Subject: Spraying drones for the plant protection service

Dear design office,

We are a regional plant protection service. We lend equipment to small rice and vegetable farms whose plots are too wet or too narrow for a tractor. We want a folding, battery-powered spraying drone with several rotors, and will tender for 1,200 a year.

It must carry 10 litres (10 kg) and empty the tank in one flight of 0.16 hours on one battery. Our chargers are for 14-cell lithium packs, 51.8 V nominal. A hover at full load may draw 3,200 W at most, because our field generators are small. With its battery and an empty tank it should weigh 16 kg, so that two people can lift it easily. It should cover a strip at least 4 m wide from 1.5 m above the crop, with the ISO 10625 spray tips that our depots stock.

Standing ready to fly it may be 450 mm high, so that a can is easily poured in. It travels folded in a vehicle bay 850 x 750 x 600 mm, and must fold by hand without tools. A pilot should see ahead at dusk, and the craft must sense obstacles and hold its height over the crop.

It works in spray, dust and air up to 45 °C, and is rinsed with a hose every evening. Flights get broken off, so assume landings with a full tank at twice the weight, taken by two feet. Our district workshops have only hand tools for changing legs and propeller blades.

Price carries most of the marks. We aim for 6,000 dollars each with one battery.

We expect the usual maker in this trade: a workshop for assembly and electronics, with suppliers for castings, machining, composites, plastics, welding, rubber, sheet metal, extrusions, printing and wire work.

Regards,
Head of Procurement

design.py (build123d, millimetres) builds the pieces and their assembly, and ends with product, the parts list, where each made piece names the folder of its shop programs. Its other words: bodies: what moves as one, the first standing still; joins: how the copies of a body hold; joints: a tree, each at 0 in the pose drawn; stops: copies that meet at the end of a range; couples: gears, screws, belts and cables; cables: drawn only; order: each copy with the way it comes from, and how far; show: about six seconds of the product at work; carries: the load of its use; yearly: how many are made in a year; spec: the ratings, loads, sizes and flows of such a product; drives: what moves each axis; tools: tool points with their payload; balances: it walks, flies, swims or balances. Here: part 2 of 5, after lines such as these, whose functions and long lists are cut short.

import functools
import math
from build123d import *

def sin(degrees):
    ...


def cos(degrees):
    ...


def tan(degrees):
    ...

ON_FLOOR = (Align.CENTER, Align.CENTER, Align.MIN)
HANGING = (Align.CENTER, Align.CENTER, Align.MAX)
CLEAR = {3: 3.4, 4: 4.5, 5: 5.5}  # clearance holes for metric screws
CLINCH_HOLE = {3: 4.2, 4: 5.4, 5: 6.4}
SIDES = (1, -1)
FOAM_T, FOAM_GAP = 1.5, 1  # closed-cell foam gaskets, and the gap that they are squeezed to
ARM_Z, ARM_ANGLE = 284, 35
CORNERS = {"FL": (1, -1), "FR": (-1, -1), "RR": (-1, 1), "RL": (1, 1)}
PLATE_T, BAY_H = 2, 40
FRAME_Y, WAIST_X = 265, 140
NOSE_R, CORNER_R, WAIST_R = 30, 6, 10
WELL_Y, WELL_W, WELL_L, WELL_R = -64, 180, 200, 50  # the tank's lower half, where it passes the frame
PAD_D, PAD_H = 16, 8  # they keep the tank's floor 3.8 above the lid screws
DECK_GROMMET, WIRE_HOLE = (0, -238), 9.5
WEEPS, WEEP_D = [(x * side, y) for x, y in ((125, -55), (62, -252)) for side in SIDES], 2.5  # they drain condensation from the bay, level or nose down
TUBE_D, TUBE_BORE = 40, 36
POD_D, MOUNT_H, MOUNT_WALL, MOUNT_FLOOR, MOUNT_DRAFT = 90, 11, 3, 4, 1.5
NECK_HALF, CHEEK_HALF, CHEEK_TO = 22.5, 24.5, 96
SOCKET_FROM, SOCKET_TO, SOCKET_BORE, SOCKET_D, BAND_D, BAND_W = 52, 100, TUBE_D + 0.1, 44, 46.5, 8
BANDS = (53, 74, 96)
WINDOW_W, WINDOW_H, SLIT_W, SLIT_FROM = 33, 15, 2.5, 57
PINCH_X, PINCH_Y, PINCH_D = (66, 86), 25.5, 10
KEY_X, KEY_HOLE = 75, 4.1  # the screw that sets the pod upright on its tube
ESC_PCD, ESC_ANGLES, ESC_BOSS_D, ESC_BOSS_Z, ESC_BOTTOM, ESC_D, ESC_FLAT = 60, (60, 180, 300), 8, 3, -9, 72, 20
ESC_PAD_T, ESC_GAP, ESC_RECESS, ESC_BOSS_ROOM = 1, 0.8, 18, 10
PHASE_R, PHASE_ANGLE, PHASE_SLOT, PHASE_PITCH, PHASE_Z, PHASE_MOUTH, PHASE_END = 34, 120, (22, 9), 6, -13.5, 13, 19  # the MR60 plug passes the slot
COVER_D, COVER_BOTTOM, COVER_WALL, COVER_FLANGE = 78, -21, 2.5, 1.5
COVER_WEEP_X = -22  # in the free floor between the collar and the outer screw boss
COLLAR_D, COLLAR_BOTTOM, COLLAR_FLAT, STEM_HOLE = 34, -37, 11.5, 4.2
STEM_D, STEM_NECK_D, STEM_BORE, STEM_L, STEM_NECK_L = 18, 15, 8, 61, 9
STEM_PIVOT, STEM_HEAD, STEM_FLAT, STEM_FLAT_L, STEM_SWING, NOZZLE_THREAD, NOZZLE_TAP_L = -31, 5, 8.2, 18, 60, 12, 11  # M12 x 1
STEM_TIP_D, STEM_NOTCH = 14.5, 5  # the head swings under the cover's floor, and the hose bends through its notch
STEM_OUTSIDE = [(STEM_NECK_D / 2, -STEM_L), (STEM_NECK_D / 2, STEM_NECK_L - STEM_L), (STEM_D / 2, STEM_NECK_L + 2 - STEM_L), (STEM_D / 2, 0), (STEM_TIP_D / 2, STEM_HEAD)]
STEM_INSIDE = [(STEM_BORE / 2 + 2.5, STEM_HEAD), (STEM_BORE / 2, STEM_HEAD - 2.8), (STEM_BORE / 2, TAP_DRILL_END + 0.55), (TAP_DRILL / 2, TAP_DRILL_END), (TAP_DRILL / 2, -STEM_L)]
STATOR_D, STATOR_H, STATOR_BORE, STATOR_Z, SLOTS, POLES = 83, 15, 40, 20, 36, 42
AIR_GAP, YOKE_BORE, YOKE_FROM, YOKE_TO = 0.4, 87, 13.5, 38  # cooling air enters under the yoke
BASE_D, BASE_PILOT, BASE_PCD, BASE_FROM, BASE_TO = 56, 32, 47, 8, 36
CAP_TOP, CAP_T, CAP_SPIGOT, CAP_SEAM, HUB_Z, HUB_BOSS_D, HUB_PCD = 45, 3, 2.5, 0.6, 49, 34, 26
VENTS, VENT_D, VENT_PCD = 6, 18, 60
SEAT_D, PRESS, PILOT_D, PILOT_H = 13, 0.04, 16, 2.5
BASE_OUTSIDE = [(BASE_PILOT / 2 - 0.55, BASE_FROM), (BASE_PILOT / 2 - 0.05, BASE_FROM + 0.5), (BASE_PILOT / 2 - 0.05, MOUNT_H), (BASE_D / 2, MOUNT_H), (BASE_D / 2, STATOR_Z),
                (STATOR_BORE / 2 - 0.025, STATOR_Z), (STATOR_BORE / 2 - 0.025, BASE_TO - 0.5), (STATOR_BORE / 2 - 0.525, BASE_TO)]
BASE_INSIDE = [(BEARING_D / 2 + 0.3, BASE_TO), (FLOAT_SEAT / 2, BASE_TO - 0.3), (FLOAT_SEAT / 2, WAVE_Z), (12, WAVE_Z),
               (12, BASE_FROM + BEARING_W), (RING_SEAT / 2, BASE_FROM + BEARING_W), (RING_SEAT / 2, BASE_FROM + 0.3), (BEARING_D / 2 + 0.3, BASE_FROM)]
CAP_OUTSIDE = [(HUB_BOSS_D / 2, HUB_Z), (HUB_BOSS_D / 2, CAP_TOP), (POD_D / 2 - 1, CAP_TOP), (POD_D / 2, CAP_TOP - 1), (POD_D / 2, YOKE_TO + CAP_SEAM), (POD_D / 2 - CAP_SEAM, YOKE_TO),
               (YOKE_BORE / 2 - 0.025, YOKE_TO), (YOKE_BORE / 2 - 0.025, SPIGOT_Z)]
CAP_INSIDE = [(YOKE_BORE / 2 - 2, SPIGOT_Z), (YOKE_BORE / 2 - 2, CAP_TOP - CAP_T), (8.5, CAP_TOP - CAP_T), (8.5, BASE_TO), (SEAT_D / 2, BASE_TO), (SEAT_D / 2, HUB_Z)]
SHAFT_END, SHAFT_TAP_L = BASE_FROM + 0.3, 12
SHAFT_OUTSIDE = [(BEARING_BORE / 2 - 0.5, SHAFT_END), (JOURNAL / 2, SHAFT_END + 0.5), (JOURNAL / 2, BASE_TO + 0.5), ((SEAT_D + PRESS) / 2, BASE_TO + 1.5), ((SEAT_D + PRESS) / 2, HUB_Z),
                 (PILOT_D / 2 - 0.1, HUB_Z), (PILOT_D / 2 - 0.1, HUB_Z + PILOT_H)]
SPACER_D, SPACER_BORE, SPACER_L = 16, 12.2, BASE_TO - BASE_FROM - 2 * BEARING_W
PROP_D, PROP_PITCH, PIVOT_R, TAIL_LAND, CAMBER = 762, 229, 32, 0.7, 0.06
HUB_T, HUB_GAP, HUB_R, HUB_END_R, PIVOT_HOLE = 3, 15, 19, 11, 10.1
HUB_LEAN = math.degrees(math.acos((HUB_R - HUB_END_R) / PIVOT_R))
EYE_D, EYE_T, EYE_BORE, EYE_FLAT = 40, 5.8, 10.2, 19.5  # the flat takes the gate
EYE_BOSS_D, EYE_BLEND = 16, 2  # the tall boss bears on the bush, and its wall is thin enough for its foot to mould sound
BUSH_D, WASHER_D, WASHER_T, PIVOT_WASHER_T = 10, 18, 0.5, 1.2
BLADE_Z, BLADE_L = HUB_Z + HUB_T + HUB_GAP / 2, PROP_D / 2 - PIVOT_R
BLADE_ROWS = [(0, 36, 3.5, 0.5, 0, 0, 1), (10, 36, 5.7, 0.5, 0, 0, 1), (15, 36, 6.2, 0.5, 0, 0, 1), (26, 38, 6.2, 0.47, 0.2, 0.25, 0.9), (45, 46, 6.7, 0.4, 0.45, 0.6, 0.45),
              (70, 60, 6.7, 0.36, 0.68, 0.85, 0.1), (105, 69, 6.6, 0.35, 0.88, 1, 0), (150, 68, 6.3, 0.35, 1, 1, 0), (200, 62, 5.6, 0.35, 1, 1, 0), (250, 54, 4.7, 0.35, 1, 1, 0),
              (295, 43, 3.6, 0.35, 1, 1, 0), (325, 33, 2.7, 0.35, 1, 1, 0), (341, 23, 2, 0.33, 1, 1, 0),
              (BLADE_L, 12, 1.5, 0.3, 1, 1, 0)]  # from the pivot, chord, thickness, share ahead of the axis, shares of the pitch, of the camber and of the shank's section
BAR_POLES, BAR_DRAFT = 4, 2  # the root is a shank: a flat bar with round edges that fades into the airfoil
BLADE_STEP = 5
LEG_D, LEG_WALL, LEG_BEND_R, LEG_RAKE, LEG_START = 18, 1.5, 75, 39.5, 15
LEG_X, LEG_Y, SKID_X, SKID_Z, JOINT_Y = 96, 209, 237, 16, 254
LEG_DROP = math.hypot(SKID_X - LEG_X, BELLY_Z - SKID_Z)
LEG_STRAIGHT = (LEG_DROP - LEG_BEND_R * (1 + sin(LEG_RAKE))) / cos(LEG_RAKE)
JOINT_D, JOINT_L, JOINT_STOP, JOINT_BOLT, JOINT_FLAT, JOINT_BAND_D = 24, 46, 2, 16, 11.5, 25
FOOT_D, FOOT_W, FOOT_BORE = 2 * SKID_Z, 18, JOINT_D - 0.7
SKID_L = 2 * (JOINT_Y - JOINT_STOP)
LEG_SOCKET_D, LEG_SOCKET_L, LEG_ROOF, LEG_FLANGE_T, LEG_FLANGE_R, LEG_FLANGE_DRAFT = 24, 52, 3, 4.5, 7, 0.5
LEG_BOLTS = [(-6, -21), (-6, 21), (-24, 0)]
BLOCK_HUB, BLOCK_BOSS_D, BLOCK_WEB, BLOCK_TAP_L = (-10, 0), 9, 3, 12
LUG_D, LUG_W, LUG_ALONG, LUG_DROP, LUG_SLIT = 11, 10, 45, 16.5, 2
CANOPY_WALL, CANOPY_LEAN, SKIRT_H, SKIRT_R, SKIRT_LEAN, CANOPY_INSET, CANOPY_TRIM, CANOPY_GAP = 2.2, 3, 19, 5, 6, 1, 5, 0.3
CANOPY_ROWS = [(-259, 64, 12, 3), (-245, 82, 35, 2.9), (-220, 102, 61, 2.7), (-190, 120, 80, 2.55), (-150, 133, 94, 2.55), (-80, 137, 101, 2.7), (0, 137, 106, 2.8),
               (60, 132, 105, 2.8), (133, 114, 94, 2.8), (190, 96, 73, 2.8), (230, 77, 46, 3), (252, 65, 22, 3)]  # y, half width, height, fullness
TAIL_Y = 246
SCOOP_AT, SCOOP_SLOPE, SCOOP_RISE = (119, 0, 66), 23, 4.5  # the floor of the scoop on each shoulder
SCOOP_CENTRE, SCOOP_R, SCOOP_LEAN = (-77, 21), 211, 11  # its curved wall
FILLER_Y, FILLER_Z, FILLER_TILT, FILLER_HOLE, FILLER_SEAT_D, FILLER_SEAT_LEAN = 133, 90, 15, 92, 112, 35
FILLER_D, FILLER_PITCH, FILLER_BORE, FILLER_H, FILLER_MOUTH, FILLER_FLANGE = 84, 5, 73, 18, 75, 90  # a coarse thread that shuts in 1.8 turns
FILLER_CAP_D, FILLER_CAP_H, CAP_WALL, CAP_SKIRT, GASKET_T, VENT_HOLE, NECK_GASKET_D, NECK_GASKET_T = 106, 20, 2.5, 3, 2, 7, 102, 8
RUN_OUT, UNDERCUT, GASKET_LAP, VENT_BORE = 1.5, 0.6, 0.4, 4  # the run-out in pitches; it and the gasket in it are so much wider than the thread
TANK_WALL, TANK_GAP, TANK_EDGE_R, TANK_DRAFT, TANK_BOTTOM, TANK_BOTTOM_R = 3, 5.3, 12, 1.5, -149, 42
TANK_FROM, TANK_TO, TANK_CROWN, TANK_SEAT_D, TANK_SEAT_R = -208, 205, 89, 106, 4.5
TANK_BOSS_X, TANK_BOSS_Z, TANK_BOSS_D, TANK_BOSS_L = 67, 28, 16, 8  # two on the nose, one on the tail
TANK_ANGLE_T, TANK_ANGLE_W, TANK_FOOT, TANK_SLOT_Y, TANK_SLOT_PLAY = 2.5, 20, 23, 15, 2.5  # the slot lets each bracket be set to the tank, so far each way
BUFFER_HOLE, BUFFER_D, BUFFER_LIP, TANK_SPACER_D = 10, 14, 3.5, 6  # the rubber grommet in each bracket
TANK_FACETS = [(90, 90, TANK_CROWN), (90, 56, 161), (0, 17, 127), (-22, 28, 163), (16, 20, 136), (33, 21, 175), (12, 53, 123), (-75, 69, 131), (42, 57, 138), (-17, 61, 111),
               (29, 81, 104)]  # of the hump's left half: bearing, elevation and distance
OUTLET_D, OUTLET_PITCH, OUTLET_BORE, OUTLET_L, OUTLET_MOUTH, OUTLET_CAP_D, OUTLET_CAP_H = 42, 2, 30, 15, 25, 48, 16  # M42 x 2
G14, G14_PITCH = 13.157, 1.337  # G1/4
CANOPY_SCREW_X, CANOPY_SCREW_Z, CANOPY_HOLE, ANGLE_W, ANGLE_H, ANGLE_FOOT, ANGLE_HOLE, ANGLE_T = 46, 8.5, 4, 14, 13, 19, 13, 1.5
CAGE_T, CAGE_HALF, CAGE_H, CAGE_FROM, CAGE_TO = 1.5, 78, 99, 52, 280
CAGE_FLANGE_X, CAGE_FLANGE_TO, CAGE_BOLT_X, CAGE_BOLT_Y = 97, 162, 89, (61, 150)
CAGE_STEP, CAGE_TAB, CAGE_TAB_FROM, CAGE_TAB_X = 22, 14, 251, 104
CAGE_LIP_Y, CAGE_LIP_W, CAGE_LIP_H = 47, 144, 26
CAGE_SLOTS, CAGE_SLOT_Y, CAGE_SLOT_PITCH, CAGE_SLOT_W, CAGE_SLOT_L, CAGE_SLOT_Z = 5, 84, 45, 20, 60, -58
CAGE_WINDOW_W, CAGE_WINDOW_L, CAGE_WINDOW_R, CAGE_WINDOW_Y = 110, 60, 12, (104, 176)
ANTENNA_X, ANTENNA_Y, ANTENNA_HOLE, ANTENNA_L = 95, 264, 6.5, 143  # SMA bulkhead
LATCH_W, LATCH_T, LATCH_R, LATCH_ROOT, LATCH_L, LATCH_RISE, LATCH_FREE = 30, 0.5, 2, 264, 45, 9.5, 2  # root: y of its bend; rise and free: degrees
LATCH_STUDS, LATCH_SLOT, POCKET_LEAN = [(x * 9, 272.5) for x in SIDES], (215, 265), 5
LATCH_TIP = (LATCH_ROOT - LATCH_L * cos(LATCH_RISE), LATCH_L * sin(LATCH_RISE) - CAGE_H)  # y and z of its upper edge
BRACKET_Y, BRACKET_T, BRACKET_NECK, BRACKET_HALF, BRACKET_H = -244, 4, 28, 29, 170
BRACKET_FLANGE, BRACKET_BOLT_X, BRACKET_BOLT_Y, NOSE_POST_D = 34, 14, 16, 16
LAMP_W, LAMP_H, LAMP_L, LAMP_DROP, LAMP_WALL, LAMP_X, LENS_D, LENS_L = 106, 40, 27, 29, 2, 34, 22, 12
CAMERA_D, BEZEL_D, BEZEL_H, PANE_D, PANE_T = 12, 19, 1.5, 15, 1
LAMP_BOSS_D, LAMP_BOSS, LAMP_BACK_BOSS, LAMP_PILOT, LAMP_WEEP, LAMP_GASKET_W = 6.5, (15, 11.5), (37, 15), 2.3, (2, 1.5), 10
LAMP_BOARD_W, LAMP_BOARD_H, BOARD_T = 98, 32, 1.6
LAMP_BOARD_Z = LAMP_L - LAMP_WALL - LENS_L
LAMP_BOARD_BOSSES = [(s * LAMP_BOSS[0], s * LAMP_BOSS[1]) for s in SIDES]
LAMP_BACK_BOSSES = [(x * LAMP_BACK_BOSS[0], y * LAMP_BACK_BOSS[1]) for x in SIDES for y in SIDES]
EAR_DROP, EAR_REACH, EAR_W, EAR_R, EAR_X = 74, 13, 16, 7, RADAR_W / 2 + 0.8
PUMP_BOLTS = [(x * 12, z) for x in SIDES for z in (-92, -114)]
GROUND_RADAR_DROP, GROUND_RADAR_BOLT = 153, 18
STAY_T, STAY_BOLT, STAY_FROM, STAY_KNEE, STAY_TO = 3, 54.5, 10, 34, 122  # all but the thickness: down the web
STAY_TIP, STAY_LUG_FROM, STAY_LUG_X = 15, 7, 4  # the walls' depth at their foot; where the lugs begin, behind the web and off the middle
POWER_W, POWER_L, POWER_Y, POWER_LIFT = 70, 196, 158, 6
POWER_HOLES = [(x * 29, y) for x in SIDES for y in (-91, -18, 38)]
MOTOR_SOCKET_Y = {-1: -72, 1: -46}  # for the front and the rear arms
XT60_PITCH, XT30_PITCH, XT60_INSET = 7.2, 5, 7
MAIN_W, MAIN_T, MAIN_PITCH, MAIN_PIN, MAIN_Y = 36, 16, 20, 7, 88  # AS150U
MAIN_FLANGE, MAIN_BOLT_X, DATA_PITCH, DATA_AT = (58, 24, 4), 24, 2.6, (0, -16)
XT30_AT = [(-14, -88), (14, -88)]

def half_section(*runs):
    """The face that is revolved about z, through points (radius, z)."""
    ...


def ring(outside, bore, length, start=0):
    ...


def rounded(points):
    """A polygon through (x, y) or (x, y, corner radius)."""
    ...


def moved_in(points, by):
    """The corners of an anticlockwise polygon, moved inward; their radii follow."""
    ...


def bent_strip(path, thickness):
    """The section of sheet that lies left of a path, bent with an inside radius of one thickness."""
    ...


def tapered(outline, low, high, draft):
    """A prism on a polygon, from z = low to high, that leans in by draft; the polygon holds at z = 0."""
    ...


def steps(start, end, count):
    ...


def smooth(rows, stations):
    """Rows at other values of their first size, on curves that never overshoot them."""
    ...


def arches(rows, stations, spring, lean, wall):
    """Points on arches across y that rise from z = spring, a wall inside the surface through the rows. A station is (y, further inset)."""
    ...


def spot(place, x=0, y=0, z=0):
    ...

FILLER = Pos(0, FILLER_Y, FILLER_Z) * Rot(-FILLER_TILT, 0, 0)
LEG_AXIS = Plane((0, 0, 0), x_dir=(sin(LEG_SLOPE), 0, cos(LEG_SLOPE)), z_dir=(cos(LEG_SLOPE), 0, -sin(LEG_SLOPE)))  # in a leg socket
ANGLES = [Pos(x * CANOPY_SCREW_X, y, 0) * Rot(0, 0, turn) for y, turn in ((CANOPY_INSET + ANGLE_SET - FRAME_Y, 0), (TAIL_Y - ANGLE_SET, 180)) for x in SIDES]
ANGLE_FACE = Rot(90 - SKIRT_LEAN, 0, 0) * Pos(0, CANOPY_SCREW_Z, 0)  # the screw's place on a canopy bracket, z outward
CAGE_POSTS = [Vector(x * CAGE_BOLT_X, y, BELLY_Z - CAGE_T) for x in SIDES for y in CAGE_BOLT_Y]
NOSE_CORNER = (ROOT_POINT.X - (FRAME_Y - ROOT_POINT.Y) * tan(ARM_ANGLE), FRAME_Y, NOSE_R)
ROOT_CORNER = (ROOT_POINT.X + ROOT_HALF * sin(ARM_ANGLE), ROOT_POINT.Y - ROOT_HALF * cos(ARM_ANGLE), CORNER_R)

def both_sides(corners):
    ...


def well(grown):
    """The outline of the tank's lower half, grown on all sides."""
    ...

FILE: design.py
# ---------------------------------------------------------------- pod and motor
ALONG_ARM = Plane((0, 0, 0), x_dir=(0, 1, 0), z_dir=(1, 0, 0))
ESC_BOLTS = [(ESC_PCD / 2 * cos(a), ESC_PCD / 2 * sin(a)) for a in ESC_ANGLES]
BASE_BOLTS = [(BASE_PCD / 2 * cos(a), BASE_PCD / 2 * sin(a)) for a in range(45, 360, 90)]
HUB_BOLTS = [(HUB_PCD / 2 * cos(a), HUB_PCD / 2 * sin(a)) for a in range(45, 360, 90)]
PINCH_BOLTS = [(x, PINCH_Y) for x in PINCH_X]
PHASE = Rot(0, 0, PHASE_ANGLE)  # x runs out to the phase leads
KEY_AXIS = Plane((KEY_X, 0, 0), z_dir=(0, -1, 0))
MOUNT_CEILING = MOUNT_H - MOUNT_FLOOR
ESC_TOP = MOUNT_CEILING - ESC_GAP
SUNK_HEAD, SUNK_BY = 8.96, 0.1  # ISO 10642 M4


def mount_room():
    """The controller's room under the mount's floor, with the countersinks that leave the floor flat."""
    with BuildPart() as room:
        with BuildSketch(Plane.XY.offset(-MOUNT_H)):
            Circle(POD_D / 2 - MOUNT_WALL)
        extrude(amount=MOUNT_H + MOUNT_CEILING, taper=2)
        fillet(room.edges().sort_by(Axis.Z)[-1], 1.5)
        with Locations(*[(x, y, ESC_BOSS_Z) for x, y in ESC_BOLTS]):
            Cone(ESC_BOSS_D / 2, ESC_BOSS_D / 2 + 0.5, MOUNT_H, align=ON_FLOOR, mode=Mode.SUBTRACT)
        with Locations(*[(x, y, MOUNT_CEILING) for x, y in BASE_BOLTS]):
            Cone(SUNK_HEAD / 2 + SUNK_BY, 2, SUNK_HEAD / 2 + SUNK_BY - 2, align=ON_FLOOR)
    return room.part


def mount_core(stock):
    """The tube's socket, the clamp's slit and the cable window, as the slide forms them."""
    with BuildPart() as core:
        with Locations(ALONG_ARM.offset(SOCKET_FROM + stock)):
            Cone(TUBE_D / 2 - 2.6 * stock, TUBE_D / 2 - 0.6 * stock, SOCKET_TO - SOCKET_FROM - stock, align=ON_FLOOR) if stock else Cylinder(SOCKET_BORE / 2, SOCKET_TO - SOCKET_FROM, align=ON_FLOOR)
        with BuildSketch(ALONG_ARM.offset(SOCKET_FROM + 1)):
            RectangleRounded(WINDOW_W, WINDOW_H, 4)
        extrude(amount=-20, taper=1.5)
        with BuildSketch(ALONG_ARM.offset(SOCKET_TO)):
            with Locations((PINCH_Y, 0)):
                Rectangle(2 * PINCH_D, SLIT_W)
        extrude(amount=SLIT_FROM - SOCKET_TO, taper=0.6)
    return core.part


def mount_casting(stock):
    socket = [(0, SOCKET_FROM - 3.5), (SOCKET_D / 2, SOCKET_FROM - 3)]
    for at in BANDS:
        socket += [(SOCKET_D / 2, at - BAND_W / 2 + 0.01), (BAND_D / 2, at - BAND_W / 2 + 1), (BAND_D / 2, at + BAND_W / 2 - 1), (SOCKET_D / 2, at + BAND_W / 2)][at == BANDS[0]:]
    ring, room, core = half_section(socket, [(0, SOCKET_TO)]), mount_room(), mount_core(stock)
    plans = [Circle(POD_D / 2), Pos(SOCKET_FROM - 10, 0) * Rectangle(22, 2 * NECK_HALF), Pos((SOCKET_FROM + CHEEK_TO) / 2 - 1, 0) * RectangleRounded(CHEEK_TO - SOCKET_FROM + 2, 2 * CHEEK_HALF, 1.5),
             *[Pos(x, y) * Circle(PINCH_D / 2) for x, y in PINCH_BOLTS]]
    with BuildPart() as mount:
        for plan in plans:
            extrude(plan, MOUNT_H, both=True, taper=MOUNT_DRAFT)
        revolve(ALONG_ARM * ring, Axis.X)
        add([room, core], mode=Mode.SUBTRACT)
        with BuildSketch(Plane(PHASE).offset(MOUNT_H)):
            with Locations((PHASE_R, 0)):
                SlotOverall(*PHASE_SLOT, rotation=90)
        extrude(amount=-MOUNT_FLOOR - 1, taper=MOUNT_DRAFT, mode=Mode.SUBTRACT)
    return mount.part


def make_motor_mount():
    """Carries the motor on its floor, cools the controller that is bedded under it, and clamps on the arm tube."""
    casting = mount_casting(0)
    with BuildPart() as mount:
        add(casting)
        for places, d in (([(0, 0)], BASE_PILOT), (BASE_BOLTS, CLEAR[4]), (ESC_BOLTS, 3), (PINCH_BOLTS, 4)):
            with Locations(*places):
                Cylinder(d / 2, 2 * MOUNT_H, mode=Mode.SUBTRACT)
        with Locations(*PINCH_BOLTS):
            Cylinder(CLEAR[4] / 2, MOUNT_H, align=ON_FLOOR, mode=Mode.SUBTRACT)
        with Locations(KEY_AXIS):
            Cylinder(2, CHEEK_HALF + 1, align=ON_FLOOR, mode=Mode.SUBTRACT)
    return mount.part


def controller_face():
    """The controller seen from above: a flat toward the arm, and a notch for the phase leads."""
    with BuildSketch() as face:
        Circle(ESC_D / 2)
        with Locations((ESC_FLAT, 0)):
            Rectangle(ESC_D, ESC_D, align=(Align.MIN, Align.CENTER), mode=Mode.SUBTRACT)
        with Locations(PHASE * Pos(PHASE_R - 8, 0)):
            Rectangle(ESC_D, PHASE_SLOT[0] + 4, align=(Align.MIN, Align.CENTER), mode=Mode.SUBTRACT)
    return face.sketch


def make_thermal_pad():
    """Carries the controller's heat into the mount's floor: filled silicone of 3 W/m K, under 0.3 K/W in all"""
    face = controller_face()
    with BuildPart() as pad:
        with BuildSketch():
            add(face)
            Circle(BASE_PILOT / 2, mode=Mode.SUBTRACT)
            with PolarLocations(ESC_D / 2, len(ESC_ANGLES), ESC_ANGLES[0]):
                SlotCenterToCenter(ESC_D - ESC_PCD, ESC_BOSS_ROOM, mode=Mode.SUBTRACT)
        extrude(amount=ESC_PAD_T)
    return pad.part


def make_stator_base():
    """Holds both bearings inside and the stator outside"""
    with BuildPart() as base:
        revolve(half_section(BASE_OUTSIDE, BASE_INSIDE), Axis.Z)
        with Locations(*BASE_BOLTS):
            Cylinder(2, STATOR_Z, align=ON_FLOOR, mode=Mode.SUBTRACT)
    return base.part


def make_rotor_cap():
    with BuildPart() as cap:
        revolve(half_section(CAP_OUTSIDE, CAP_INSIDE), Axis.Z)
        with PolarLocations(VENT_PCD / 2, VENTS):
            Cylinder(VENT_D / 2, HUB_Z, align=ON_FLOOR, mode=Mode.SUBTRACT)
        with Locations(*HUB_BOLTS):
            Cylinder(1.5, HUB_Z, align=ON_FLOOR, mode=Mode.SUBTRACT)
    return cap.part


def make_rotor_yoke():
    """The steel ring that closes the magnets' flux."""
    return ring(POD_D, YOKE_BORE, YOKE_TO - YOKE_FROM, YOKE_FROM)


def make_rotor_shaft():
    """Pressed into the cap; its head pilots the propeller hub and takes the thrust"""
    with BuildPart() as shaft:
        revolve(half_section(SHAFT_OUTSIDE, [(0, HUB_Z + PILOT_H), (0, SHAFT_END)]), Axis.Z)
        with Locations((0, 0, SHAFT_END)):
            Cylinder(2.5, SHAFT_TAP_L, align=ON_FLOOR, mode=Mode.SUBTRACT)
            Cylinder(2.1, SHAFT_TAP_L + 3, align=ON_FLOOR, mode=Mode.SUBTRACT)
    return shaft.part


def make_bearing_spacer():
    """Between the inner rings"""
    return ring(SPACER_D, SPACER_BORE, SPACER_L)


COVER_FLOOR, COVER_RIM, COVER_LIP_R, COVER_RIM_R = COVER_BOTTOM + COVER_WALL, -MOUNT_H - FOAM_GAP, POD_D / 2 - MOUNT_WALL - 0.4, POD_D / 2 - 0.3
COVER_OUTSIDE = [(0, COVER_BOTTOM), (COVER_D / 2 - 0.4, COVER_BOTTOM), (COVER_D / 2, COVER_RIM - COVER_FLANGE), (COVER_RIM_R - 0.05, COVER_RIM - COVER_FLANGE), (COVER_RIM_R, COVER_RIM)]
COVER_INSIDE = [(COVER_LIP_R, COVER_RIM), (COVER_LIP_R - 0.2, 1.5 - MOUNT_H), (COVER_LIP_R - 1.6, 1.5 - MOUNT_H), (COVER_LIP_R - 1.8, COVER_RIM + 0.5), (COVER_D / 2 - COVER_WALL, COVER_RIM + 0.5),
                (COVER_D / 2 - COVER_WALL - 0.4, COVER_FLOOR), (0, COVER_FLOOR)]
COLLAR_DRAFT, COLLAR_WALL = 0.5, 2.5
COLLAR_NOTCH = STEM_PIVOT + (STEM_D / 2 - (COLLAR_D / 2 - COLLAR_WALL) * cos(STEM_SWING)) / sin(STEM_SWING)  # where the folded stem stops
STEM_AXIS = Plane((0, 0, 0), z_dir=(0, 1, 0))


def collar(half_width, radius, high, draft):
    """A round with two flats on the collar's foot, its sizes at the stem's pivot, that narrows upward by draft."""
    grown = (STEM_PIVOT - COLLAR_BOTTOM) * tan(draft)
    with BuildPart() as solid:
        with BuildSketch(Plane.XY.offset(COLLAR_BOTTOM)):
            Circle(radius + grown)
            Rectangle(2 * radius + 2, 2 * (half_width + grown), mode=Mode.INTERSECT)
        extrude(amount=high - COLLAR_BOTTOM, taper=draft)
    return solid.part


def collar_room():
    """Open downward, with a notch for the folded stem and a rib that stops the hanging one."""
    room, notch = collar(STEM_FLAT + 0.1, COLLAR_D / 2 - COLLAR_WALL, COVER_BOTTOM, COLLAR_DRAFT), collar(STEM_FLAT + 0.1, COLLAR_D, COLLAR_NOTCH, COLLAR_DRAFT)
    face = -STEM_D / 2 - 0.01
    rib = Pos(0, 0, STEM_PIVOT) * tapered([(-COLLAR_D, -1), (face, -1), (face, 1), (-COLLAR_D, 1)], COLLAR_BOTTOM - STEM_PIVOT, COVER_BOTTOM - STEM_PIVOT, -COLLAR_DRAFT)
    return room + notch.split(Plane.YZ) - rib


def cover_moulding():
    outside, room = collar(COLLAR_FLAT, COLLAR_D / 2, COVER_BOTTOM, -COLLAR_DRAFT), collar_room()
    with BuildPart() as cover:
        revolve(half_section(COVER_OUTSIDE, COVER_INSIDE), Axis.Z)
        add(outside)
        add(room, mode=Mode.SUBTRACT)
        for x, d in ((0, WIRE_HOLE), (COVER_WEEP_X, WEEP_D)):
            with Locations((x, 0, COVER_BOTTOM)):
                Cylinder(d / 2, COVER_WALL, align=ON_FLOOR, mode=Mode.SUBTRACT)
        with Locations(*[(x, y, COVER_FLOOR) for x, y in ESC_BOLTS]):
            Cone(3.6, 3.3, ESC_BOTTOM - COVER_FLOOR, align=ON_FLOOR)
            Cone(CLEAR[3] / 2 - 0.1, CLEAR[3] / 2 + 0.15, 2 * MOUNT_H + 2, mode=Mode.SUBTRACT)
    return cover.part


def make_pod_cover():
    """Shuts the pod on a gasket, with a grommet for the hose, and presses the controller into its pad, down to the mount's bosses; its collar is the fork in which the drop stem folds."""
    moulding = cover_moulding()
    with BuildPart() as cover:
        add(moulding)
        with Locations(Pos(0, 0, STEM_PIVOT) * STEM_AXIS.location):
            Cylinder(STEM_HOLE / 2, COLLAR_D, mode=Mode.SUBTRACT)
    return cover.part


def make_pod_gasket():
    """Closed-cell foam between the cover and the mount's rim, squeezed by a third"""
    return ring(2 * COVER_RIM_R, 2 * COVER_LIP_R, FOAM_T)

def make_drop_stem():
    """Folds about its origin, so that the nozzle swings over the skid. The hose runs down its bore."""
    with BuildPart() as stem:
        revolve(half_section(STEM_OUTSIDE, STEM_INSIDE), Axis.Z)
        with Locations((0, 0, -STEM_L)):
            Cylinder(NOZZLE_THREAD / 2, NOZZLE_TAP_L, align=ON_FLOOR, mode=Mode.SUBTRACT)
        with Locations(*[(0, side * (STEM_FLAT + STEM_D / 2), STEM_HEAD) for side in SIDES]):
            Box(STEM_D, STEM_D, STEM_HEAD + STEM_FLAT_L, align=HANGING, mode=Mode.SUBTRACT)
        with Locations((0, 0, -STEM_NOTCH)):
            Box(STEM_D, STEM_BORE, STEM_D, align=(Align.MIN, Align.CENTER, Align.MIN), mode=Mode.SUBTRACT)
        with Locations(STEM_AXIS):
            Cylinder(2, STEM_D, mode=Mode.SUBTRACT)
    return stem.part


# ---------------------------------------------------------------- propeller
def make_hub_plate():
    with BuildPart() as plate:
        with BuildSketch():
            Circle(HUB_R)
            with Locations((PIVOT_R, 0), (-PIVOT_R, 0)):
                Circle(HUB_END_R)
            upper = [(PIVOT_R + HUB_END_R * cos(HUB_LEAN), HUB_END_R * sin(HUB_LEAN)), (HUB_R * cos(HUB_LEAN), HUB_R * sin(HUB_LEAN))]
            Polygon(*both_sides(upper), *[(-x, -y) for x, y in both_sides(upper)], align=None)
            for places, d in (([(0, 0)], PILOT_D), (HUB_BOLTS, CLEAR[3]), ([(PIVOT_R, 0), (-PIVOT_R, 0)], PIVOT_HOLE)):
                with Locations(*places):
                    Circle(d / 2, mode=Mode.SUBTRACT)
        extrude(amount=HUB_T)
    return plate.part


def blade_sections():
    """The blade's rows at even steps."""
    return smooth(BLADE_ROWS, [*range(0, int(BLADE_L), BLADE_STEP), BLADE_L])


def raised(poles, count):
    """The same curve on so many control points."""
    while len(poles) < count:
        poles = [poles[0], *[b + (a - b) * k / len(poles) for k, (a, b) in enumerate(zip(poles, poles[1:]), 1)], poles[-1]]
    return poles


def section_poles(row, spin):
    """The control points of a blade section's back and face, from the nose to the tail."""
    x, chord, thickness, ahead, pitch, share, shank = row
    rise = pitch * PROP_PITCH / (2 * math.pi * (x + PIVOT_R))
    nose, tail = (Vector(x, spin * y, y * rise) for y in (ahead * chord, (ahead - 1) * chord))
    up, arch, lean = Vector(0, 0, 1), share * CAMBER * chord, (tail - nose).normalized() * thickness / 2 * tan(BAR_DRAFT)
    halves = []
    for side in SIDES:
        land, skin = tail + up * side * TAIL_LAND / 2, up * (side * thickness / 2 + arch)
        foil = [nose, nose + up * (side * thickness * (0.62 + 0.38 * share) + 0.3 * arch),
                nose + (tail - nose) * (0.9 - 0.4 * share) + up * (side * thickness * (0.66 - 0.56 * share) + 2 * arch), land]
        bar = [nose, *[nose + lean + skin] * BAR_POLES, *[tail - lean + skin] * BAR_POLES, land]
        halves.append([a + (b - a) * shank for a, b in zip(raised(foil, len(bar)), bar)])
    return halves


def airfoil(row, spin):
    """A blade's section: a round nose, an arched back, a hollow face and a land at the tail. Toward the root it fills out to the shank's flat bar."""
    back, face = section_poles(row, spin)
    return Wire([Edge.make_bezier(*back), Edge.make_line(back[-1], face[-1]), Edge.make_bezier(*face[::-1])])


@functools.cache
def blade(spin):
    span = Solid.make_loft([airfoil(row, spin) for row in blade_sections()])
    with BuildPart() as eye:
        with BuildSketch():
            Circle(EYE_D / 2)
            with Locations((-EYE_FLAT, 0)):
                Rectangle(EYE_D, EYE_D, align=(Align.MAX, Align.CENTER), mode=Mode.SUBTRACT)
        extrude(amount=EYE_T / 2, both=True, taper=1)
        with BuildSketch():
            Circle(EYE_BOSS_D / 2)
        extrude(amount=HUB_GAP / 2 - WASHER_T, both=True, taper=1)
        fillet([edge for face in eye.faces().filter_by(Plane.XY) for wire in face.inner_wires() for edge in wire.edges()], EYE_BLEND)
    with BuildPart() as piece:
        add([span, eye.part])
        Cylinder(EYE_BORE / 2, HUB_GAP, mode=Mode.SUBTRACT)
    return piece.part


def make_blade_ccw():
    return blade(1)


def make_blade_cw():
    with BuildPart() as piece:
        add(blade(1))
        mirror(about=Plane.XZ, mode=Mode.REPLACE)
    return piece.part


# ---------------------------------------------------------------- landing gear
LEG_END_X = JOINT_Y + JOINT_STOP - LEG_Y
LEG_HOLE_X = JOINT_Y + JOINT_BOLT - LEG_Y


def make_leg():
    with BuildPart() as leg:
        with BuildLine() as path:
            straight = PolarLine((LEG_START * sin(LEG_RAKE), LEG_START * cos(LEG_RAKE)), LEG_STRAIGHT - LEG_START, 90 - LEG_RAKE)
            bend = JernArc(straight @ 1, straight % 1, LEG_BEND_R, 90 + LEG_RAKE)
            Line(bend @ 1, (LEG_END_X, LEG_DROP))
        with BuildSketch(Plane(straight @ 0, z_dir=straight % 0)):
            Circle(LEG_D / 2)
            Circle(LEG_D / 2 - LEG_WALL, mode=Mode.SUBTRACT)
        sweep(path=path.line)
        with Locations((LEG_HOLE_X, LEG_DROP)):
            Cylinder(CLEAR[3] / 2, 2 * LEG_D, mode=Mode.SUBTRACT)
    return leg.part


def make_skid():
    with BuildPart() as skid:
        with BuildSketch(Plane.XZ):
            Circle(LEG_D / 2)
            Circle(LEG_D / 2 - LEG_WALL, mode=Mode.SUBTRACT)
        extrude(amount=SKID_L / 2, both=True)
        with Locations(*[(0, y * (JOINT_Y - JOINT_BOLT)) for y in SIDES]):
            Cylinder(CLEAR[3] / 2, 2 * LEG_D, mode=Mode.SUBTRACT)
    return skid.part


ALONG_SKID = [Plane((0, 0, 0), z_dir=(0, y, 0)) for y in SIDES]


def joint_core():
    """One of a skid joint's two bores, along z."""
    return revolve(half_section([(0, 0), (LEG_D / 2 - LEG_WALL, 0), (LEG_D / 2 - LEG_WALL, JOINT_STOP), (LEG_D / 2 + 0.1, JOINT_STOP), (LEG_D / 2 + 0.3, JOINT_L / 2), (0, JOINT_L / 2)]), Axis.Z)


def make_skid_joint():
    """Joins a leg's toe to the skid, with a groove for the foot ring."""
    half = [(JOINT_D / 2, FOOT_W / 2), (JOINT_BAND_D / 2, FOOT_W / 2 + 0.2), (JOINT_BAND_D / 2, JOINT_L / 2 - 1.5), (JOINT_D / 2, JOINT_L / 2), (0, JOINT_L / 2)]
    section, core = half_section([(r, -z) for r, z in half[::-1]], half), joint_core()
    with BuildPart() as joint:
        revolve(ALONG_SKID[0] * section, Axis.Y)
        with Locations(*[Plane((0, y * JOINT_BOLT, z * JOINT_FLAT), z_dir=(0, 0, z)) for y in SIDES for z in SIDES]):
            Cone(4, 4.2, 2, align=ON_FLOOR, mode=Mode.SUBTRACT)
        with Locations(*ALONG_SKID):
            add(core, mode=Mode.SUBTRACT)
        with Locations(*[(0, y * JOINT_BOLT) for y in SIDES]):
            Cylinder(CLEAR[3] / 2, 2 * JOINT_D, mode=Mode.SUBTRACT)
    return joint.part


def make_foot_ring():
    with BuildPart() as foot:
        Cylinder(FOOT_D / 2, FOOT_W)
        fillet(foot.edges().filter_by(GeomType.CIRCLE), 3)
        Cylinder(FOOT_BORE / 2, FOOT_W, mode=Mode.SUBTRACT)
    return foot.part


LUG = LEG_AXIS.location * Pos(-LUG_DROP, 0, LUG_ALONG) * Rot(90, 0, 0)


def leg_socket_core(stock):
    """The leg's seat, the room behind it and the clamp's slit."""
    with BuildPart() as core:
        with Locations(LEG_AXIS.offset(LEG_START)):
            Cone(LEG_D / 2 - 3 * stock, LEG_D / 2 - stock / 2, LEG_SOCKET_L, align=ON_FLOOR) if stock else Cylinder(LEG_D / 2, LEG_SOCKET_L, align=ON_FLOOR)
            Cone(LEG_D / 2 - 2, LEG_D / 2 - LEG_WALL, 2 * LEG_START, align=HANGING)
            if not stock:
                Cone(0, LEG_D / 2, LEG_D / 2 / tan(118 / 2), align=HANGING)  # the drill's point
        with BuildSketch(LEG_AXIS.offset(LEG_SOCKET_L + 1)):
            with Locations((-LUG_DROP, 0)):
                Rectangle(2 * LUG_DROP, LUG_SLIT)
        extrude(amount=-26, taper=0.6)
        split(bisect_by=Plane.XY.offset(-LEG_ROOF), keep=Keep.BOTTOM)
    return core.part


def leg_socket_moulding(stock):
    (side_x, side_y), (back_x, _) = LEG_BOLTS[1:]
    flange = rounded([(side_x + 5, -side_y - 10, LEG_FLANGE_R), (22, 0, 12), (side_x + 5, side_y + 10, LEG_FLANGE_R), (side_x - 7, side_y + 7, LEG_FLANGE_R),
                      (back_x - 11, 0, LEG_FLANGE_R), (side_x - 7, -side_y - 7, LEG_FLANGE_R)])
    core = leg_socket_core(stock)
    with BuildPart() as plate:
        extrude(flange, LEG_FLANGE_T + 1, dir=(0, 0, -1))
        for side in SIDES:
            split(bisect_by=Plane((0, 0, -LEG_FLANGE_T), z_dir=(0, -side * sin(LEG_FLANGE_DRAFT), cos(LEG_FLANGE_DRAFT))), keep=Keep.TOP)
    with BuildPart() as socket:
        with Locations(LEG_AXIS.offset(LEG_SOCKET_L)):
            Cylinder(LEG_SOCKET_D / 2, LEG_SOCKET_L + LEG_SOCKET_D, align=HANGING)
        split(bisect_by=Plane.XY.offset(-1), keep=Keep.BOTTOM)
        add(plate.part)
        with BuildSketch(Plane(LUG)):
            SlotCenterPoint((3, 0), (0, 0), LUG_D)
        extrude(amount=LUG_W / 2, both=True, taper=2)
        add(core, mode=Mode.SUBTRACT)
    return socket.part


def make_leg_socket():
    """Bolts under the belly plate and pinches the top of a leg."""
    moulding = leg_socket_moulding(0)
    with BuildPart() as socket:
        add(moulding)
        with Locations(LUG):
            Cylinder(CLEAR[4] / 2, LUG_W, mode=Mode.SUBTRACT)
        with Locations(*LEG_BOLTS):
            Cylinder(CLEAR[4] / 2, 2 * LEG_FLANGE_T, mode=Mode.SUBTRACT)
    return socket.part


def block_section():
    """Three bosses on the leg socket's screws, joined by webs."""
    with BuildSketch() as section:
        for bolt in LEG_BOLTS:
            SlotCenterPoint((Vector(bolt) + Vector(BLOCK_HUB)) / 2, bolt, BLOCK_WEB)
        with Locations(*LEG_BOLTS):
            Circle(BLOCK_BOSS_D / 2)
    return section.sketch


def make_leg_block():
    """Stands in the frame over a leg socket, and leads its bending into both plates"""
    section = block_section()
    with BuildPart() as block:
        extrude(section, BAY_H)
        with Locations(*[Plane((x, y, z), z_dir=(0, 0, way)) for x, y in LEG_BOLTS for z, way in ((0, 1), (BAY_H, -1))]):
            Cylinder(2, BLOCK_TAP_L, align=ON_FLOOR, mode=Mode.SUBTRACT)
            Cylinder(1.65, BLOCK_TAP_L + 3, align=ON_FLOOR, mode=Mode.SUBTRACT)
    return block.part


# ---------------------------------------------------------------- canopy and tank
def beyond(place, gap):
    """All that lies over a place's xy plane, from a gap under it."""
    return place * Solid.make_box(900, 900, 200, Plane((-450, -450, -gap)))


def scoop(wall):
    """The hollow on the left shoulder, grown by a wall."""
    floor = beyond(Pos(*SCOOP_AT) * Rot(SCOOP_RISE, SCOOP_SLOPE, 0), wall) & Solid.make_box(160, 300, 200, Plane((15, -230, 0)))
    radius = SCOOP_R - wall / cos(SCOOP_LEAN)
    return floor - Solid.make_cone(radius, radius - 220 * tan(SCOOP_LEAN), 220, Plane((*SCOOP_CENTRE, 0), x_dir=(-1, 0, 0)))


@functools.cache
def canopy_body(wall):
    """The canopy's dome and skirt, a wall under their outside, from just below the deck."""
    rows = arches(CANOPY_ROWS, [(y, 0) for y in steps(CANOPY_ROWS[0][0], CANOPY_ROWS[-1][0], 20)], -CANOPY_TRIM - 0.5, CANOPY_LEAN, wall)
    dome = Solid.make_loft([Wire([Edge.make_spline(row, parameters=list(range(len(row)))), Edge.make_line(row[-1], row[0])]) for row in rows])
    inner_corner = (ROOT_CORNER[0] - 80 * cos(ARM_ANGLE), ROOT_CORNER[1] - 80 * sin(ARM_ANGLE), NOSE_R)
    outline = both_sides([(x, -y, max(radius, 12)) for x, y, radius in (NOSE_CORNER, ROOT_CORNER, inner_corner)])
    skirt, hollow = tapered(moved_in(outline, CANOPY_INSET + wall / cos(SKIRT_LEAN)), -CANOPY_TRIM, SKIRT_H - wall, SKIRT_LEAN), scoop(wall)
    seat = FILLER_SEAT_D / 2 - wall / cos(FILLER_SEAT_LEAN)
    with BuildPart() as body:
        add(skirt)
        fillet(body.faces().sort_by(Axis.Z)[-1].edges(), SKIRT_R - wall)
        add(dome)
        with Locations(FILLER * Pos(0, 0, 1)):
            Cone(seat + 21 * tan(FILLER_SEAT_LEAN), seat, 21, align=HANGING)
        add([beyond(FILLER, wall), beyond(Pos(0, TAIL_Y, 0) * Rot(SKIRT_LEAN - 90, 0, 0), wall), hollow, hollow.mirror(Plane.YZ)], mode=Mode.SUBTRACT)
    return body.part


def make_canopy():
    outside, room = canopy_body(0), canopy_body(CANOPY_WALL)
    with BuildPart() as canopy:
        add(outside)
        split(bisect_by=Plane.XY.offset(CANOPY_GAP), keep=Keep.TOP)
        add(room, mode=Mode.SUBTRACT)
        with Locations(FILLER):
            Cylinder(FILLER_HOLE / 2, 20, mode=Mode.SUBTRACT)
        with Locations(*[place * ANGLE_FACE for place in ANGLES]):
            Cylinder(CANOPY_HOLE / 2, 4 * CANOPY_WALL, mode=Mode.SUBTRACT)
    return canopy.part


def make_canopy_bracket():
    """Stands on the deck behind the canopy's skirt"""
    section = bent_strip([(ANGLE_H * sin(SKIRT_LEAN), ANGLE_H * cos(SKIRT_LEAN)), (0, 0), (ANGLE_FOOT, 0)], ANGLE_T)
    with BuildPart() as bracket:
        extrude(Plane.YZ * section, ANGLE_W / 2, both=True)
        with Locations((0, ANGLE_HOLE)):
            Cylinder(CLEAR[3] / 2, 4 * ANGLE_T, mode=Mode.SUBTRACT)
        with Locations(ANGLE_FACE):
            Cylinder(CLINCH_HOLE[3] / 2, 4 * ANGLE_T, mode=Mode.SUBTRACT)
    return bracket.part


def make_tank_bracket():
    """Its slotted foot points away from the tank and is screwed down last; its upright holds the grommet of a tank boss"""
    section = bent_strip([(0, TANK_BOSS_Z), (0, 0), (TANK_FOOT, 0)], TANK_ANGLE_T)
    eye = Plane((0, 0, TANK_BOSS_Z), z_dir=(0, 1, 0))
    with BuildPart() as bracket:
        extrude(Plane.YZ * section, TANK_ANGLE_W / 2, both=True)
        with Locations(eye):
            Cylinder(TANK_ANGLE_W / 2, TANK_ANGLE_T, align=ON_FLOOR)
            Cylinder(BUFFER_HOLE / 2, TANK_ANGLE_T, align=ON_FLOOR, mode=Mode.SUBTRACT)
        with BuildSketch():
            with Locations((0, TANK_SLOT_Y)):
                SlotCenterToCenter(2 * TANK_SLOT_PLAY, CLEAR[4], rotation=90)
        extrude(amount=TANK_ANGLE_T, mode=Mode.SUBTRACT)
    return bracket.part


TANK_SEAT = CANOPY_WALL + TANK_GAP  # the neck's foot, under the canopy's flat


@functools.cache
def tank_body(wall):
    """The tank with both mouths shut, a wall under its outside."""
    spring = PAD_H + TANK_EDGE_R
    with BuildPart() as core:
        with Locations((0, TANK_FROM + TANK_EDGE_R, spring)):
            Box(2 * WAIST_X, TANK_TO - TANK_FROM - 2 * TANK_EDGE_R, FILLER_Z + FILLER_H, align=(Align.CENTER, Align.MIN, Align.MIN))
        split(bisect_by=Plane(FILLER).offset(-TANK_SEAT - TANK_EDGE_R), keep=Keep.BOTTOM)
        for bearing, elevation, distance in TANK_FACETS:
            for side in SIDES[:1 if abs(bearing) == 90 else 2]:
                split(bisect_by=Plane((0, 0, 0), z_dir=(side * cos(elevation) * cos(bearing), cos(elevation) * sin(bearing), sin(elevation))).offset(distance - TANK_EDGE_R), keep=Keep.BOTTOM)
    hump = offset(core.part, TANK_EDGE_R - wall, kind=Kind.ARC)
    sump = Pos(0, 0, spring) * tapered(well(-wall), 0, spring - TANK_BOTTOM - wall, TANK_DRAFT).mirror(Plane.XY)
    sump = sump.fillet(TANK_BOTTOM_R - wall, sump.faces().sort_by(Axis.Z)[0].edges())
    with BuildPart() as seat:
        Cylinder(TANK_SEAT_D / 2 - wall, 30, align=HANGING)
        fillet(seat.edges().sort_by(Axis.Z)[-1], TANK_SEAT_R - wall)
    with BuildPart() as body:
        add(hump)
        add(sump)
        fillet(body.faces().filter_by(Plane.XY).sort_by(SortBy.AREA)[-1].inner_wires()[0].edges(), wall + 3)
        with Locations(FILLER * Pos(0, 0, -TANK_SEAT - wall)):
            add(seat.part)
    return body.part


def make_tank():
    """Its hump rests on pads under the canopy and is screwed to three brackets through rubber; its white sump hangs through the frame."""
    outside, room = tank_body(0), tank_body(TANK_WALL)
    with BuildPart() as tank:
        add(outside)
        add(room, mode=Mode.SUBTRACT)
        with Locations(FILLER * Pos(0, 0, -TANK_SEAT)):
            Cylinder(FILLER_MOUTH / 2, 4 * TANK_WALL, mode=Mode.SUBTRACT)
        with Locations((0, WELL_Y, TANK_BOTTOM)):
            Cylinder(OUTLET_MOUTH / 2, 4 * TANK_WALL, mode=Mode.SUBTRACT)
    return tank.part


def cap_bore(d, pitch, depth):
    """A cap's thread, and behind it the undercut that keeps the gasket."""
    wide, run_out = (d + UNDERCUT) / 2, RUN_OUT * pitch
    return revolve(half_section([(0, 0), (wide, 0), (wide, -run_out), (d / 2, -run_out), (d / 2, -depth), (0, -depth)]), Axis.Z)


def filler_moulding(bore):
    with BuildPart() as cap:
        with BuildSketch(Plane.XY.offset(CAP_WALL - FILLER_CAP_H)):
            Circle(FILLER_CAP_D / 2)
        extrude(amount=FILLER_CAP_H, taper=1.5)
        fillet(cap.edges().sort_by(Axis.Z)[-1], 3)
        with BuildSketch(Plane.XY.offset(CAP_WALL - FILLER_CAP_H)):
            Circle(FILLER_CAP_D / 2 - 2)
            Circle(FILLER_D / 2 + CAP_SKIRT, mode=Mode.SUBTRACT)
        extrude(amount=FILLER_CAP_H - CAP_WALL, taper=1.5, mode=Mode.SUBTRACT)
        add(bore, mode=Mode.SUBTRACT)
        Cylinder(VENT_HOLE / 2, 2 * CAP_WALL, mode=Mode.SUBTRACT)  # for the vent valve
    return cap.part


def make_filler_cap():
    """A wide grip round an inner skirt that carries the thread; z = 0 is the face that presses its gasket."""
    return filler_moulding(cap_bore(FILLER_D, FILLER_PITCH, FILLER_CAP_H))


OUTLET_BOSS_D, PORT_L = 19, 7


def outlet_moulding(bore, port):
    with BuildPart() as cap:
        with BuildSketch(Plane.XY.offset(CAP_WALL - OUTLET_CAP_H)):
            Circle(OUTLET_CAP_D / 2)
        extrude(amount=OUTLET_CAP_H, taper=1.5)
        fillet(cap.edges().sort_by(Axis.Z)[-1], 1.5)
        add(bore, mode=Mode.SUBTRACT)
        Cone(OUTLET_BOSS_D / 2, OUTLET_BOSS_D / 2 - 0.3, PORT_L, align=ON_FLOOR)
        add(port, mode=Mode.SUBTRACT)
    return cap.part


def make_outlet_cap():
    """Tapped G1/4 for the strainer and hose tail."""
    return outlet_moulding(cap_bore(OUTLET_D, OUTLET_PITCH, OUTLET_CAP_H), Cylinder(G14 / 2, PORT_L, align=ON_FLOOR))


def make_filler_gasket():
    return ring(FILLER_D + GASKET_LAP, FILLER_BORE - 2, GASKET_T)


def make_outlet_gasket():
    return ring(OUTLET_D + GASKET_LAP, OUTLET_BORE - 2, GASKET_T)


def make_neck_gasket():
    """Foam between the canopy and the tank: it keeps spills out"""
    return ring(NECK_GASKET_D, FILLER_FLANGE + 0.5, NECK_GASKET_T)


# ---------------------------------------------------------------- battery cage and nose
CAGE_SLOT_AT = [(CAGE_SLOT_Y + k * CAGE_SLOT_PITCH, CAGE_SLOT_Z) for k in range(CAGE_SLOTS)]


def cage_openings():
    """In the cage's floor: two windows, the latch's slot and the holes for its studs"""
    with BuildSketch() as openings:
        with Locations(*[(0, y) for y in CAGE_WINDOW_Y]):
            RectangleRounded(CAGE_WINDOW_W, CAGE_WINDOW_L, CAGE_WINDOW_R)
        with Locations((0, LATCH_SLOT[0])):
            RectangleRounded(LATCH_W + 4, LATCH_SLOT[1] - LATCH_SLOT[0], 1.5, align=(Align.CENTER, Align.MIN))
        with Locations(*LATCH_STUDS):
            Circle(1.5)
    return openings.sketch


def make_battery_cage():
    def hat(top, reach):
        return bent_strip([(-reach, top - CAGE_T), (-CAGE_HALF, top - CAGE_T), (-CAGE_HALF, -CAGE_H), (CAGE_HALF, -CAGE_H), (CAGE_HALF, top - CAGE_T), (reach, top - CAGE_T)], CAGE_T)

    trough = bent_strip([(-CAGE_HALF, -CAGE_STEP), (-CAGE_HALF, -CAGE_H), (CAGE_HALF, -CAGE_H), (CAGE_HALF, -CAGE_STEP)], CAGE_T)
    runs = [(hat(0, CAGE_FLANGE_X), CAGE_FROM, CAGE_FLANGE_TO), (trough, CAGE_FLANGE_TO, CAGE_TAB_FROM), (hat(-CAGE_TAB, CAGE_TAB_X), CAGE_TAB_FROM, CAGE_TO)]
    lip = bent_strip([(CAGE_LIP_Y, CAGE_LIP_H - CAGE_H), (CAGE_LIP_Y, -CAGE_H), (CAGE_FROM, -CAGE_H)], CAGE_T)
    openings = Pos(0, 0, -CAGE_H) * cage_openings()
    with BuildPart() as cage:
        for section, start, end in runs:
            extrude(Plane.XZ.offset(-start) * section, end - start, dir=(0, 1, 0))
        extrude(Plane.YZ * lip, CAGE_LIP_W / 2, both=True)
        with BuildSketch(Plane.YZ):
            with Locations(*CAGE_SLOT_AT):
                SlotOverall(CAGE_SLOT_L, CAGE_SLOT_W, rotation=90)
        extrude(amount=CAGE_HALF, both=True, mode=Mode.SUBTRACT)
        extrude(openings, CAGE_T, mode=Mode.SUBTRACT)
        with Locations(*[(post.X, post.Y) for post in CAGE_POSTS]):
            Cylinder(CLEAR[4] / 2, 4 * CAGE_T, mode=Mode.SUBTRACT)
        with Locations(*[(x * ANTENNA_X, ANTENNA_Y, -CAGE_TAB) for x in SIDES]):
            Cylinder(ANTENNA_HOLE / 2, 4 * CAGE_T, mode=Mode.SUBTRACT)
    return cage.part


def make_battery_latch():
    """A leaf under the cage's floor. The pack rides over it, and its tip springs into the pack's pocket; a thumb presses it down again"""
    tip_y, tip_z = LATCH_TIP
    under = [(CAGE_TO, -CAGE_H - LATCH_T), (LATCH_ROOT - LATCH_T * tan(LATCH_RISE / 2), -CAGE_H - LATCH_T, LATCH_R + LATCH_T), (tip_y - LATCH_T * sin(LATCH_RISE), tip_z - LATCH_T * cos(LATCH_RISE))]
    section = rounded([(CAGE_TO, -CAGE_H), (LATCH_ROOT, -CAGE_H, LATCH_R), LATCH_TIP, *under[::-1]])
    with BuildPart() as latch:
        extrude(Plane.YZ * section, LATCH_W / 2, both=True)
        with Locations(*[(x, y, -CAGE_H) for x, y in LATCH_STUDS]):
            Cylinder(CLEAR[3] / 2, 4 * LATCH_T, mode=Mode.SUBTRACT)
    return latch.part


WEB_TOP = -2 * BRACKET_T  # where the bend to the flange ends
STAY_HOLES = PUMP_BOLTS + [(0, -STAY_BOLT)]
WEB_HOLES = [(STAY_HOLES, CLEAR[4]), ([(x * GROUND_RADAR_BOLT, -GROUND_RADAR_DROP) for x in SIDES], CLEAR[3]), ([(x, y - LAMP_DROP) for x, y in LAMP_BACK_BOSSES], 3.2), ([(-LAMP_X, -LAMP_DROP)], WIRE_HOLE)]


def bracket_web():
    """The nose bracket's flat front, which is also the back of the lamp case."""
    with BuildSketch() as web:
        with Locations((0, WEB_TOP)):
            Rectangle(2 * BRACKET_NECK, LAMP_DROP, align=(Align.CENTER, Align.MAX))
        with Locations((0, -LAMP_DROP)):
            SlotOverall(LAMP_W, LAMP_H)
            RectangleRounded(2 * BRACKET_HALF, BRACKET_H - LAMP_DROP, 6, align=(Align.CENTER, Align.MAX))
        for places, d in WEB_HOLES:
            with Locations(*places):
                Circle(d / 2, mode=Mode.SUBTRACT)
    return web.sketch


def make_nose_bracket():
    """Carries the lamps and both radars in front and the pump behind. y is up, z forward."""
    web = bracket_web()
    flange = bent_strip([(0, WEB_TOP - 1), (0, 0), (-BRACKET_FLANGE, 0)], BRACKET_T)
    ears = bent_strip([(-EAR_X - BRACKET_T, EAR_REACH + EAR_W / 2), (-EAR_X - BRACKET_T, -BRACKET_T), (EAR_X + BRACKET_T, -BRACKET_T), (EAR_X + BRACKET_T, EAR_REACH + EAR_W / 2)], BRACKET_T)
    with BuildPart() as bracket:
        extrude(Plane.XZ.offset(EAR_DROP) * ears, EAR_W / 2, both=True)
        fillet(bracket.edges().filter_by(Axis.X).group_by(Axis.Z)[-1], EAR_R)
        extrude(web, BRACKET_T, dir=(0, 0, -1))
        extrude(Plane.ZY * flange, BRACKET_NECK, both=True)
        with Locations(Plane((0, -EAR_DROP, EAR_REACH), z_dir=(1, 0, 0))):
            Cylinder(CLEAR[4] / 2, LAMP_W, mode=Mode.SUBTRACT)
        with Locations(*[Plane((x * BRACKET_BOLT_X, 0, -BRACKET_BOLT_Y), z_dir=(0, 1, 0)) for x in SIDES]):
            Cylinder(CLEAR[4] / 2, 4 * BRACKET_T, mode=Mode.SUBTRACT)
    return bracket.part


STAY_DEPTH = BRACKET_FLANGE - BRACKET_T
STAY_WALL = [(STAY_DEPTH, -STAY_KNEE), (STAY_TIP, -STAY_TO)]  # the sloping edge: behind the web, and y


def make_nose_stay():
    """A channel behind the nose bracket, clamped between it and the pump; its lugs share the bracket's screws into the two nose posts. It lifts the bracket's first mode over the rotors' blade rate in hover"""
    back, lug = -BRACKET_T, -BRACKET_T - STAY_T
    channel = bent_strip([(BRACKET_NECK, back - STAY_DEPTH), (BRACKET_NECK, back), (-BRACKET_NECK, back), (-BRACKET_NECK, back - STAY_DEPTH)], STAY_T)
    lugs = bent_strip([(BRACKET_NECK, -STAY_FROM - 1), (BRACKET_NECK, -BRACKET_T), (STAY_LUG_X, -BRACKET_T)], STAY_T)
    slope = rounded([(back - STAY_DEPTH, -STAY_TO), *[(back - depth, y) for depth, y in STAY_WALL[::-1]]])
    with BuildPart() as stay:
        extrude(Plane.XZ.offset(STAY_FROM) * channel, STAY_TO - STAY_FROM, dir=(0, -1, 0))
        extrude(Plane.ZY * slope, BRACKET_NECK, both=True, mode=Mode.SUBTRACT)
        for plane in (Plane.XY.offset(back - STAY_LUG_FROM), Plane((0, 0, back - STAY_DEPTH), x_dir=(-1, 0, 0), z_dir=(0, 0, -1))):
            extrude(plane * lugs, STAY_DEPTH - STAY_LUG_FROM, dir=-plane.z_dir)
        with Locations(*[(x, y, back) for x, y in STAY_HOLES], *[Plane((x * BRACKET_BOLT_X, lug, -BRACKET_BOLT_Y), z_dir=(0, 1, 0)) for x in SIDES]):
            Cylinder(CLEAR[4] / 2, 4 * STAY_T, mode=Mode.SUBTRACT)
    return stay.part


def lamp_shell(wall):
    with BuildPart() as shell:
        with BuildSketch():
            SlotOverall(LAMP_W - 2 * wall, LAMP_H - 2 * wall)
        extrude(amount=LAMP_L - wall, taper=1)
        fillet(shell.faces().sort_by(Axis.Z)[-1].edges(), 3 - wall)
    return shell.part

def make_lamp_case():
    """Shut by a gasket behind, and in front by the bonded lenses and the camera's bonded pane; a notch in its lower rim drains it."""
    outside, room, ceiling = lamp_shell(0), lamp_shell(LAMP_WALL), LAMP_L - LAMP_WALL
    with BuildPart() as case:
        add(outside)
        add(room, mode=Mode.SUBTRACT)
        for places, foot in ((LAMP_BOARD_BOSSES, LAMP_BOARD_Z), (LAMP_BACK_BOSSES, 0)):
            with Locations(*[(x, y, foot) for x, y in places]):
                Cone(LAMP_BOSS_D / 2 - 0.3, LAMP_BOSS_D / 2 - 0.3 + (ceiling - foot) * tan(0.6), ceiling - foot, align=ON_FLOOR)
                Cone(LAMP_PILOT / 2 + 0.05, LAMP_PILOT / 2 - 0.07, LENS_L - 1, align=ON_FLOOR, mode=Mode.SUBTRACT)
        with Locations(*[(x * LAMP_X, 0, LAMP_L) for x in SIDES]):
            Cylinder(LENS_D / 2, LAMP_WALL, align=HANGING, mode=Mode.SUBTRACT)
        with Locations((0, 0, LAMP_L)):
            Cone(BEZEL_D / 2, BEZEL_D / 2 - 0.3, BEZEL_H, align=ON_FLOOR)
            Cylinder(CAMERA_D / 2 + 0.1, 2 * LAMP_WALL, mode=Mode.SUBTRACT)
        with Locations((0, 0, LAMP_L + BEZEL_H)):
            Cylinder(PANE_D / 2 + 0.1, PANE_T, align=HANGING, mode=Mode.SUBTRACT)
        with Locations((0, -LAMP_H / 2)):
            Box(LAMP_WEEP[0], 4 * LAMP_WALL, LAMP_WEEP[1], align=ON_FLOOR, mode=Mode.SUBTRACT)
    return case.part


def make_lamp_gasket():
    """Closed-cell foam between the lamp case and the nose bracket, squeezed by a third"""
    with BuildPart() as gasket:
        with BuildSketch():
            SlotOverall(LAMP_W, LAMP_H)
            SlotOverall(LAMP_W - 2 * LAMP_GASKET_W, LAMP_H - 2 * LAMP_GASKET_W, mode=Mode.SUBTRACT)
            with Locations(*LAMP_BACK_BOSSES):
                Circle(1.5, mode=Mode.SUBTRACT)
        extrude(amount=FOAM_T)
    return gasket.part


# ---------------------------------------------------------------- boards
def make_lamp_board():
    """Two LEDs with their resistors, and the camera's seat"""
    with BuildPart() as board:
        with BuildSketch():
            SlotOverall(LAMP_BOARD_W, LAMP_BOARD_H)
            with Locations(*LAMP_BOARD_BOSSES):
                Circle(1.6, mode=Mode.SUBTRACT)
            with Locations(*[(x, math.copysign(LAMP_BOARD_H / 2, y)) for x, y in LAMP_BACK_BOSSES]):
                SlotCenterToCenter(LAMP_BOARD_H - 2 * LAMP_BACK_BOSS[1], LAMP_BOSS_D + 1.5, rotation=90, mode=Mode.SUBTRACT)
        extrude(amount=BOARD_T)
    return board.part


MOTOR_SOCKETS = [Pos(x * (POWER_W / 2 - XT60_INSET), MOTOR_SOCKET_Y[y]) * Rot(0, 0, 90 - 90 * x) for x, y in CORNERS.values()]
SOCKET_PINS = [([spot(place, 0, y * XT60_PITCH / 2) for place in MOTOR_SOCKETS for y in SIDES], 3), ([(x * MAIN_PITCH / 2, MAIN_Y) for x in SIDES], MAIN_PIN + 0.2),
               ([(x + side * XT30_PITCH / 2, y) for x, y in XT30_AT for side in SIDES], 2), ([(x * DATA_PITCH / 2, MAIN_Y + y * DATA_PITCH / 2) for y in SIDES[::-1] for x in SIDES], 1)]


def make_power_board():
    """Shares the battery among the four motors, the pump and the power module, and passes its data and voltage on"""
    with BuildPart() as board:
        with BuildSketch():
            RectangleRounded(POWER_W, POWER_L, 4)
            for places, d in [(POWER_HOLES, 3.2), *SOCKET_PINS]:
                with Locations(*places):
                    Circle(d / 2, mode=Mode.SUBTRACT)
        extrude(amount=BOARD_T)
    return board.part


# ---------------------------------------------------------------- standard parts
def hexagon(across_flats):
    with BuildSketch() as face:
        RegularPolygon(across_flats / 2, 6, major_radius=False)
    return face.sketch


def make_button_screw(d, length):
    """ISO 7380"""
    head, high, key = {3: (5.7, 1.65, 2), 4: (7.6, 2.2, 2.5), 5: (9.5, 2.75, 3)}[d]
    with BuildPart() as screw:
        with BuildSketch(Plane.XZ):
            with BuildLine():
                Polyline((0.32 * head, high), (0, high), (0, -length), (0.38 * d, -length), (d / 2, 0.12 * d - length), (d / 2, 0), (head / 2, 0), (head / 2, 0.15 * high))
                RadiusArc((0.32 * head, high), (head / 2, 0.15 * high), head / 2)
            make_face()
        revolve(axis=Axis.Z)
        extrude(Pos(0, 0, high) * hexagon(key), -0.6 * high, mode=Mode.SUBTRACT)
    return screw.part
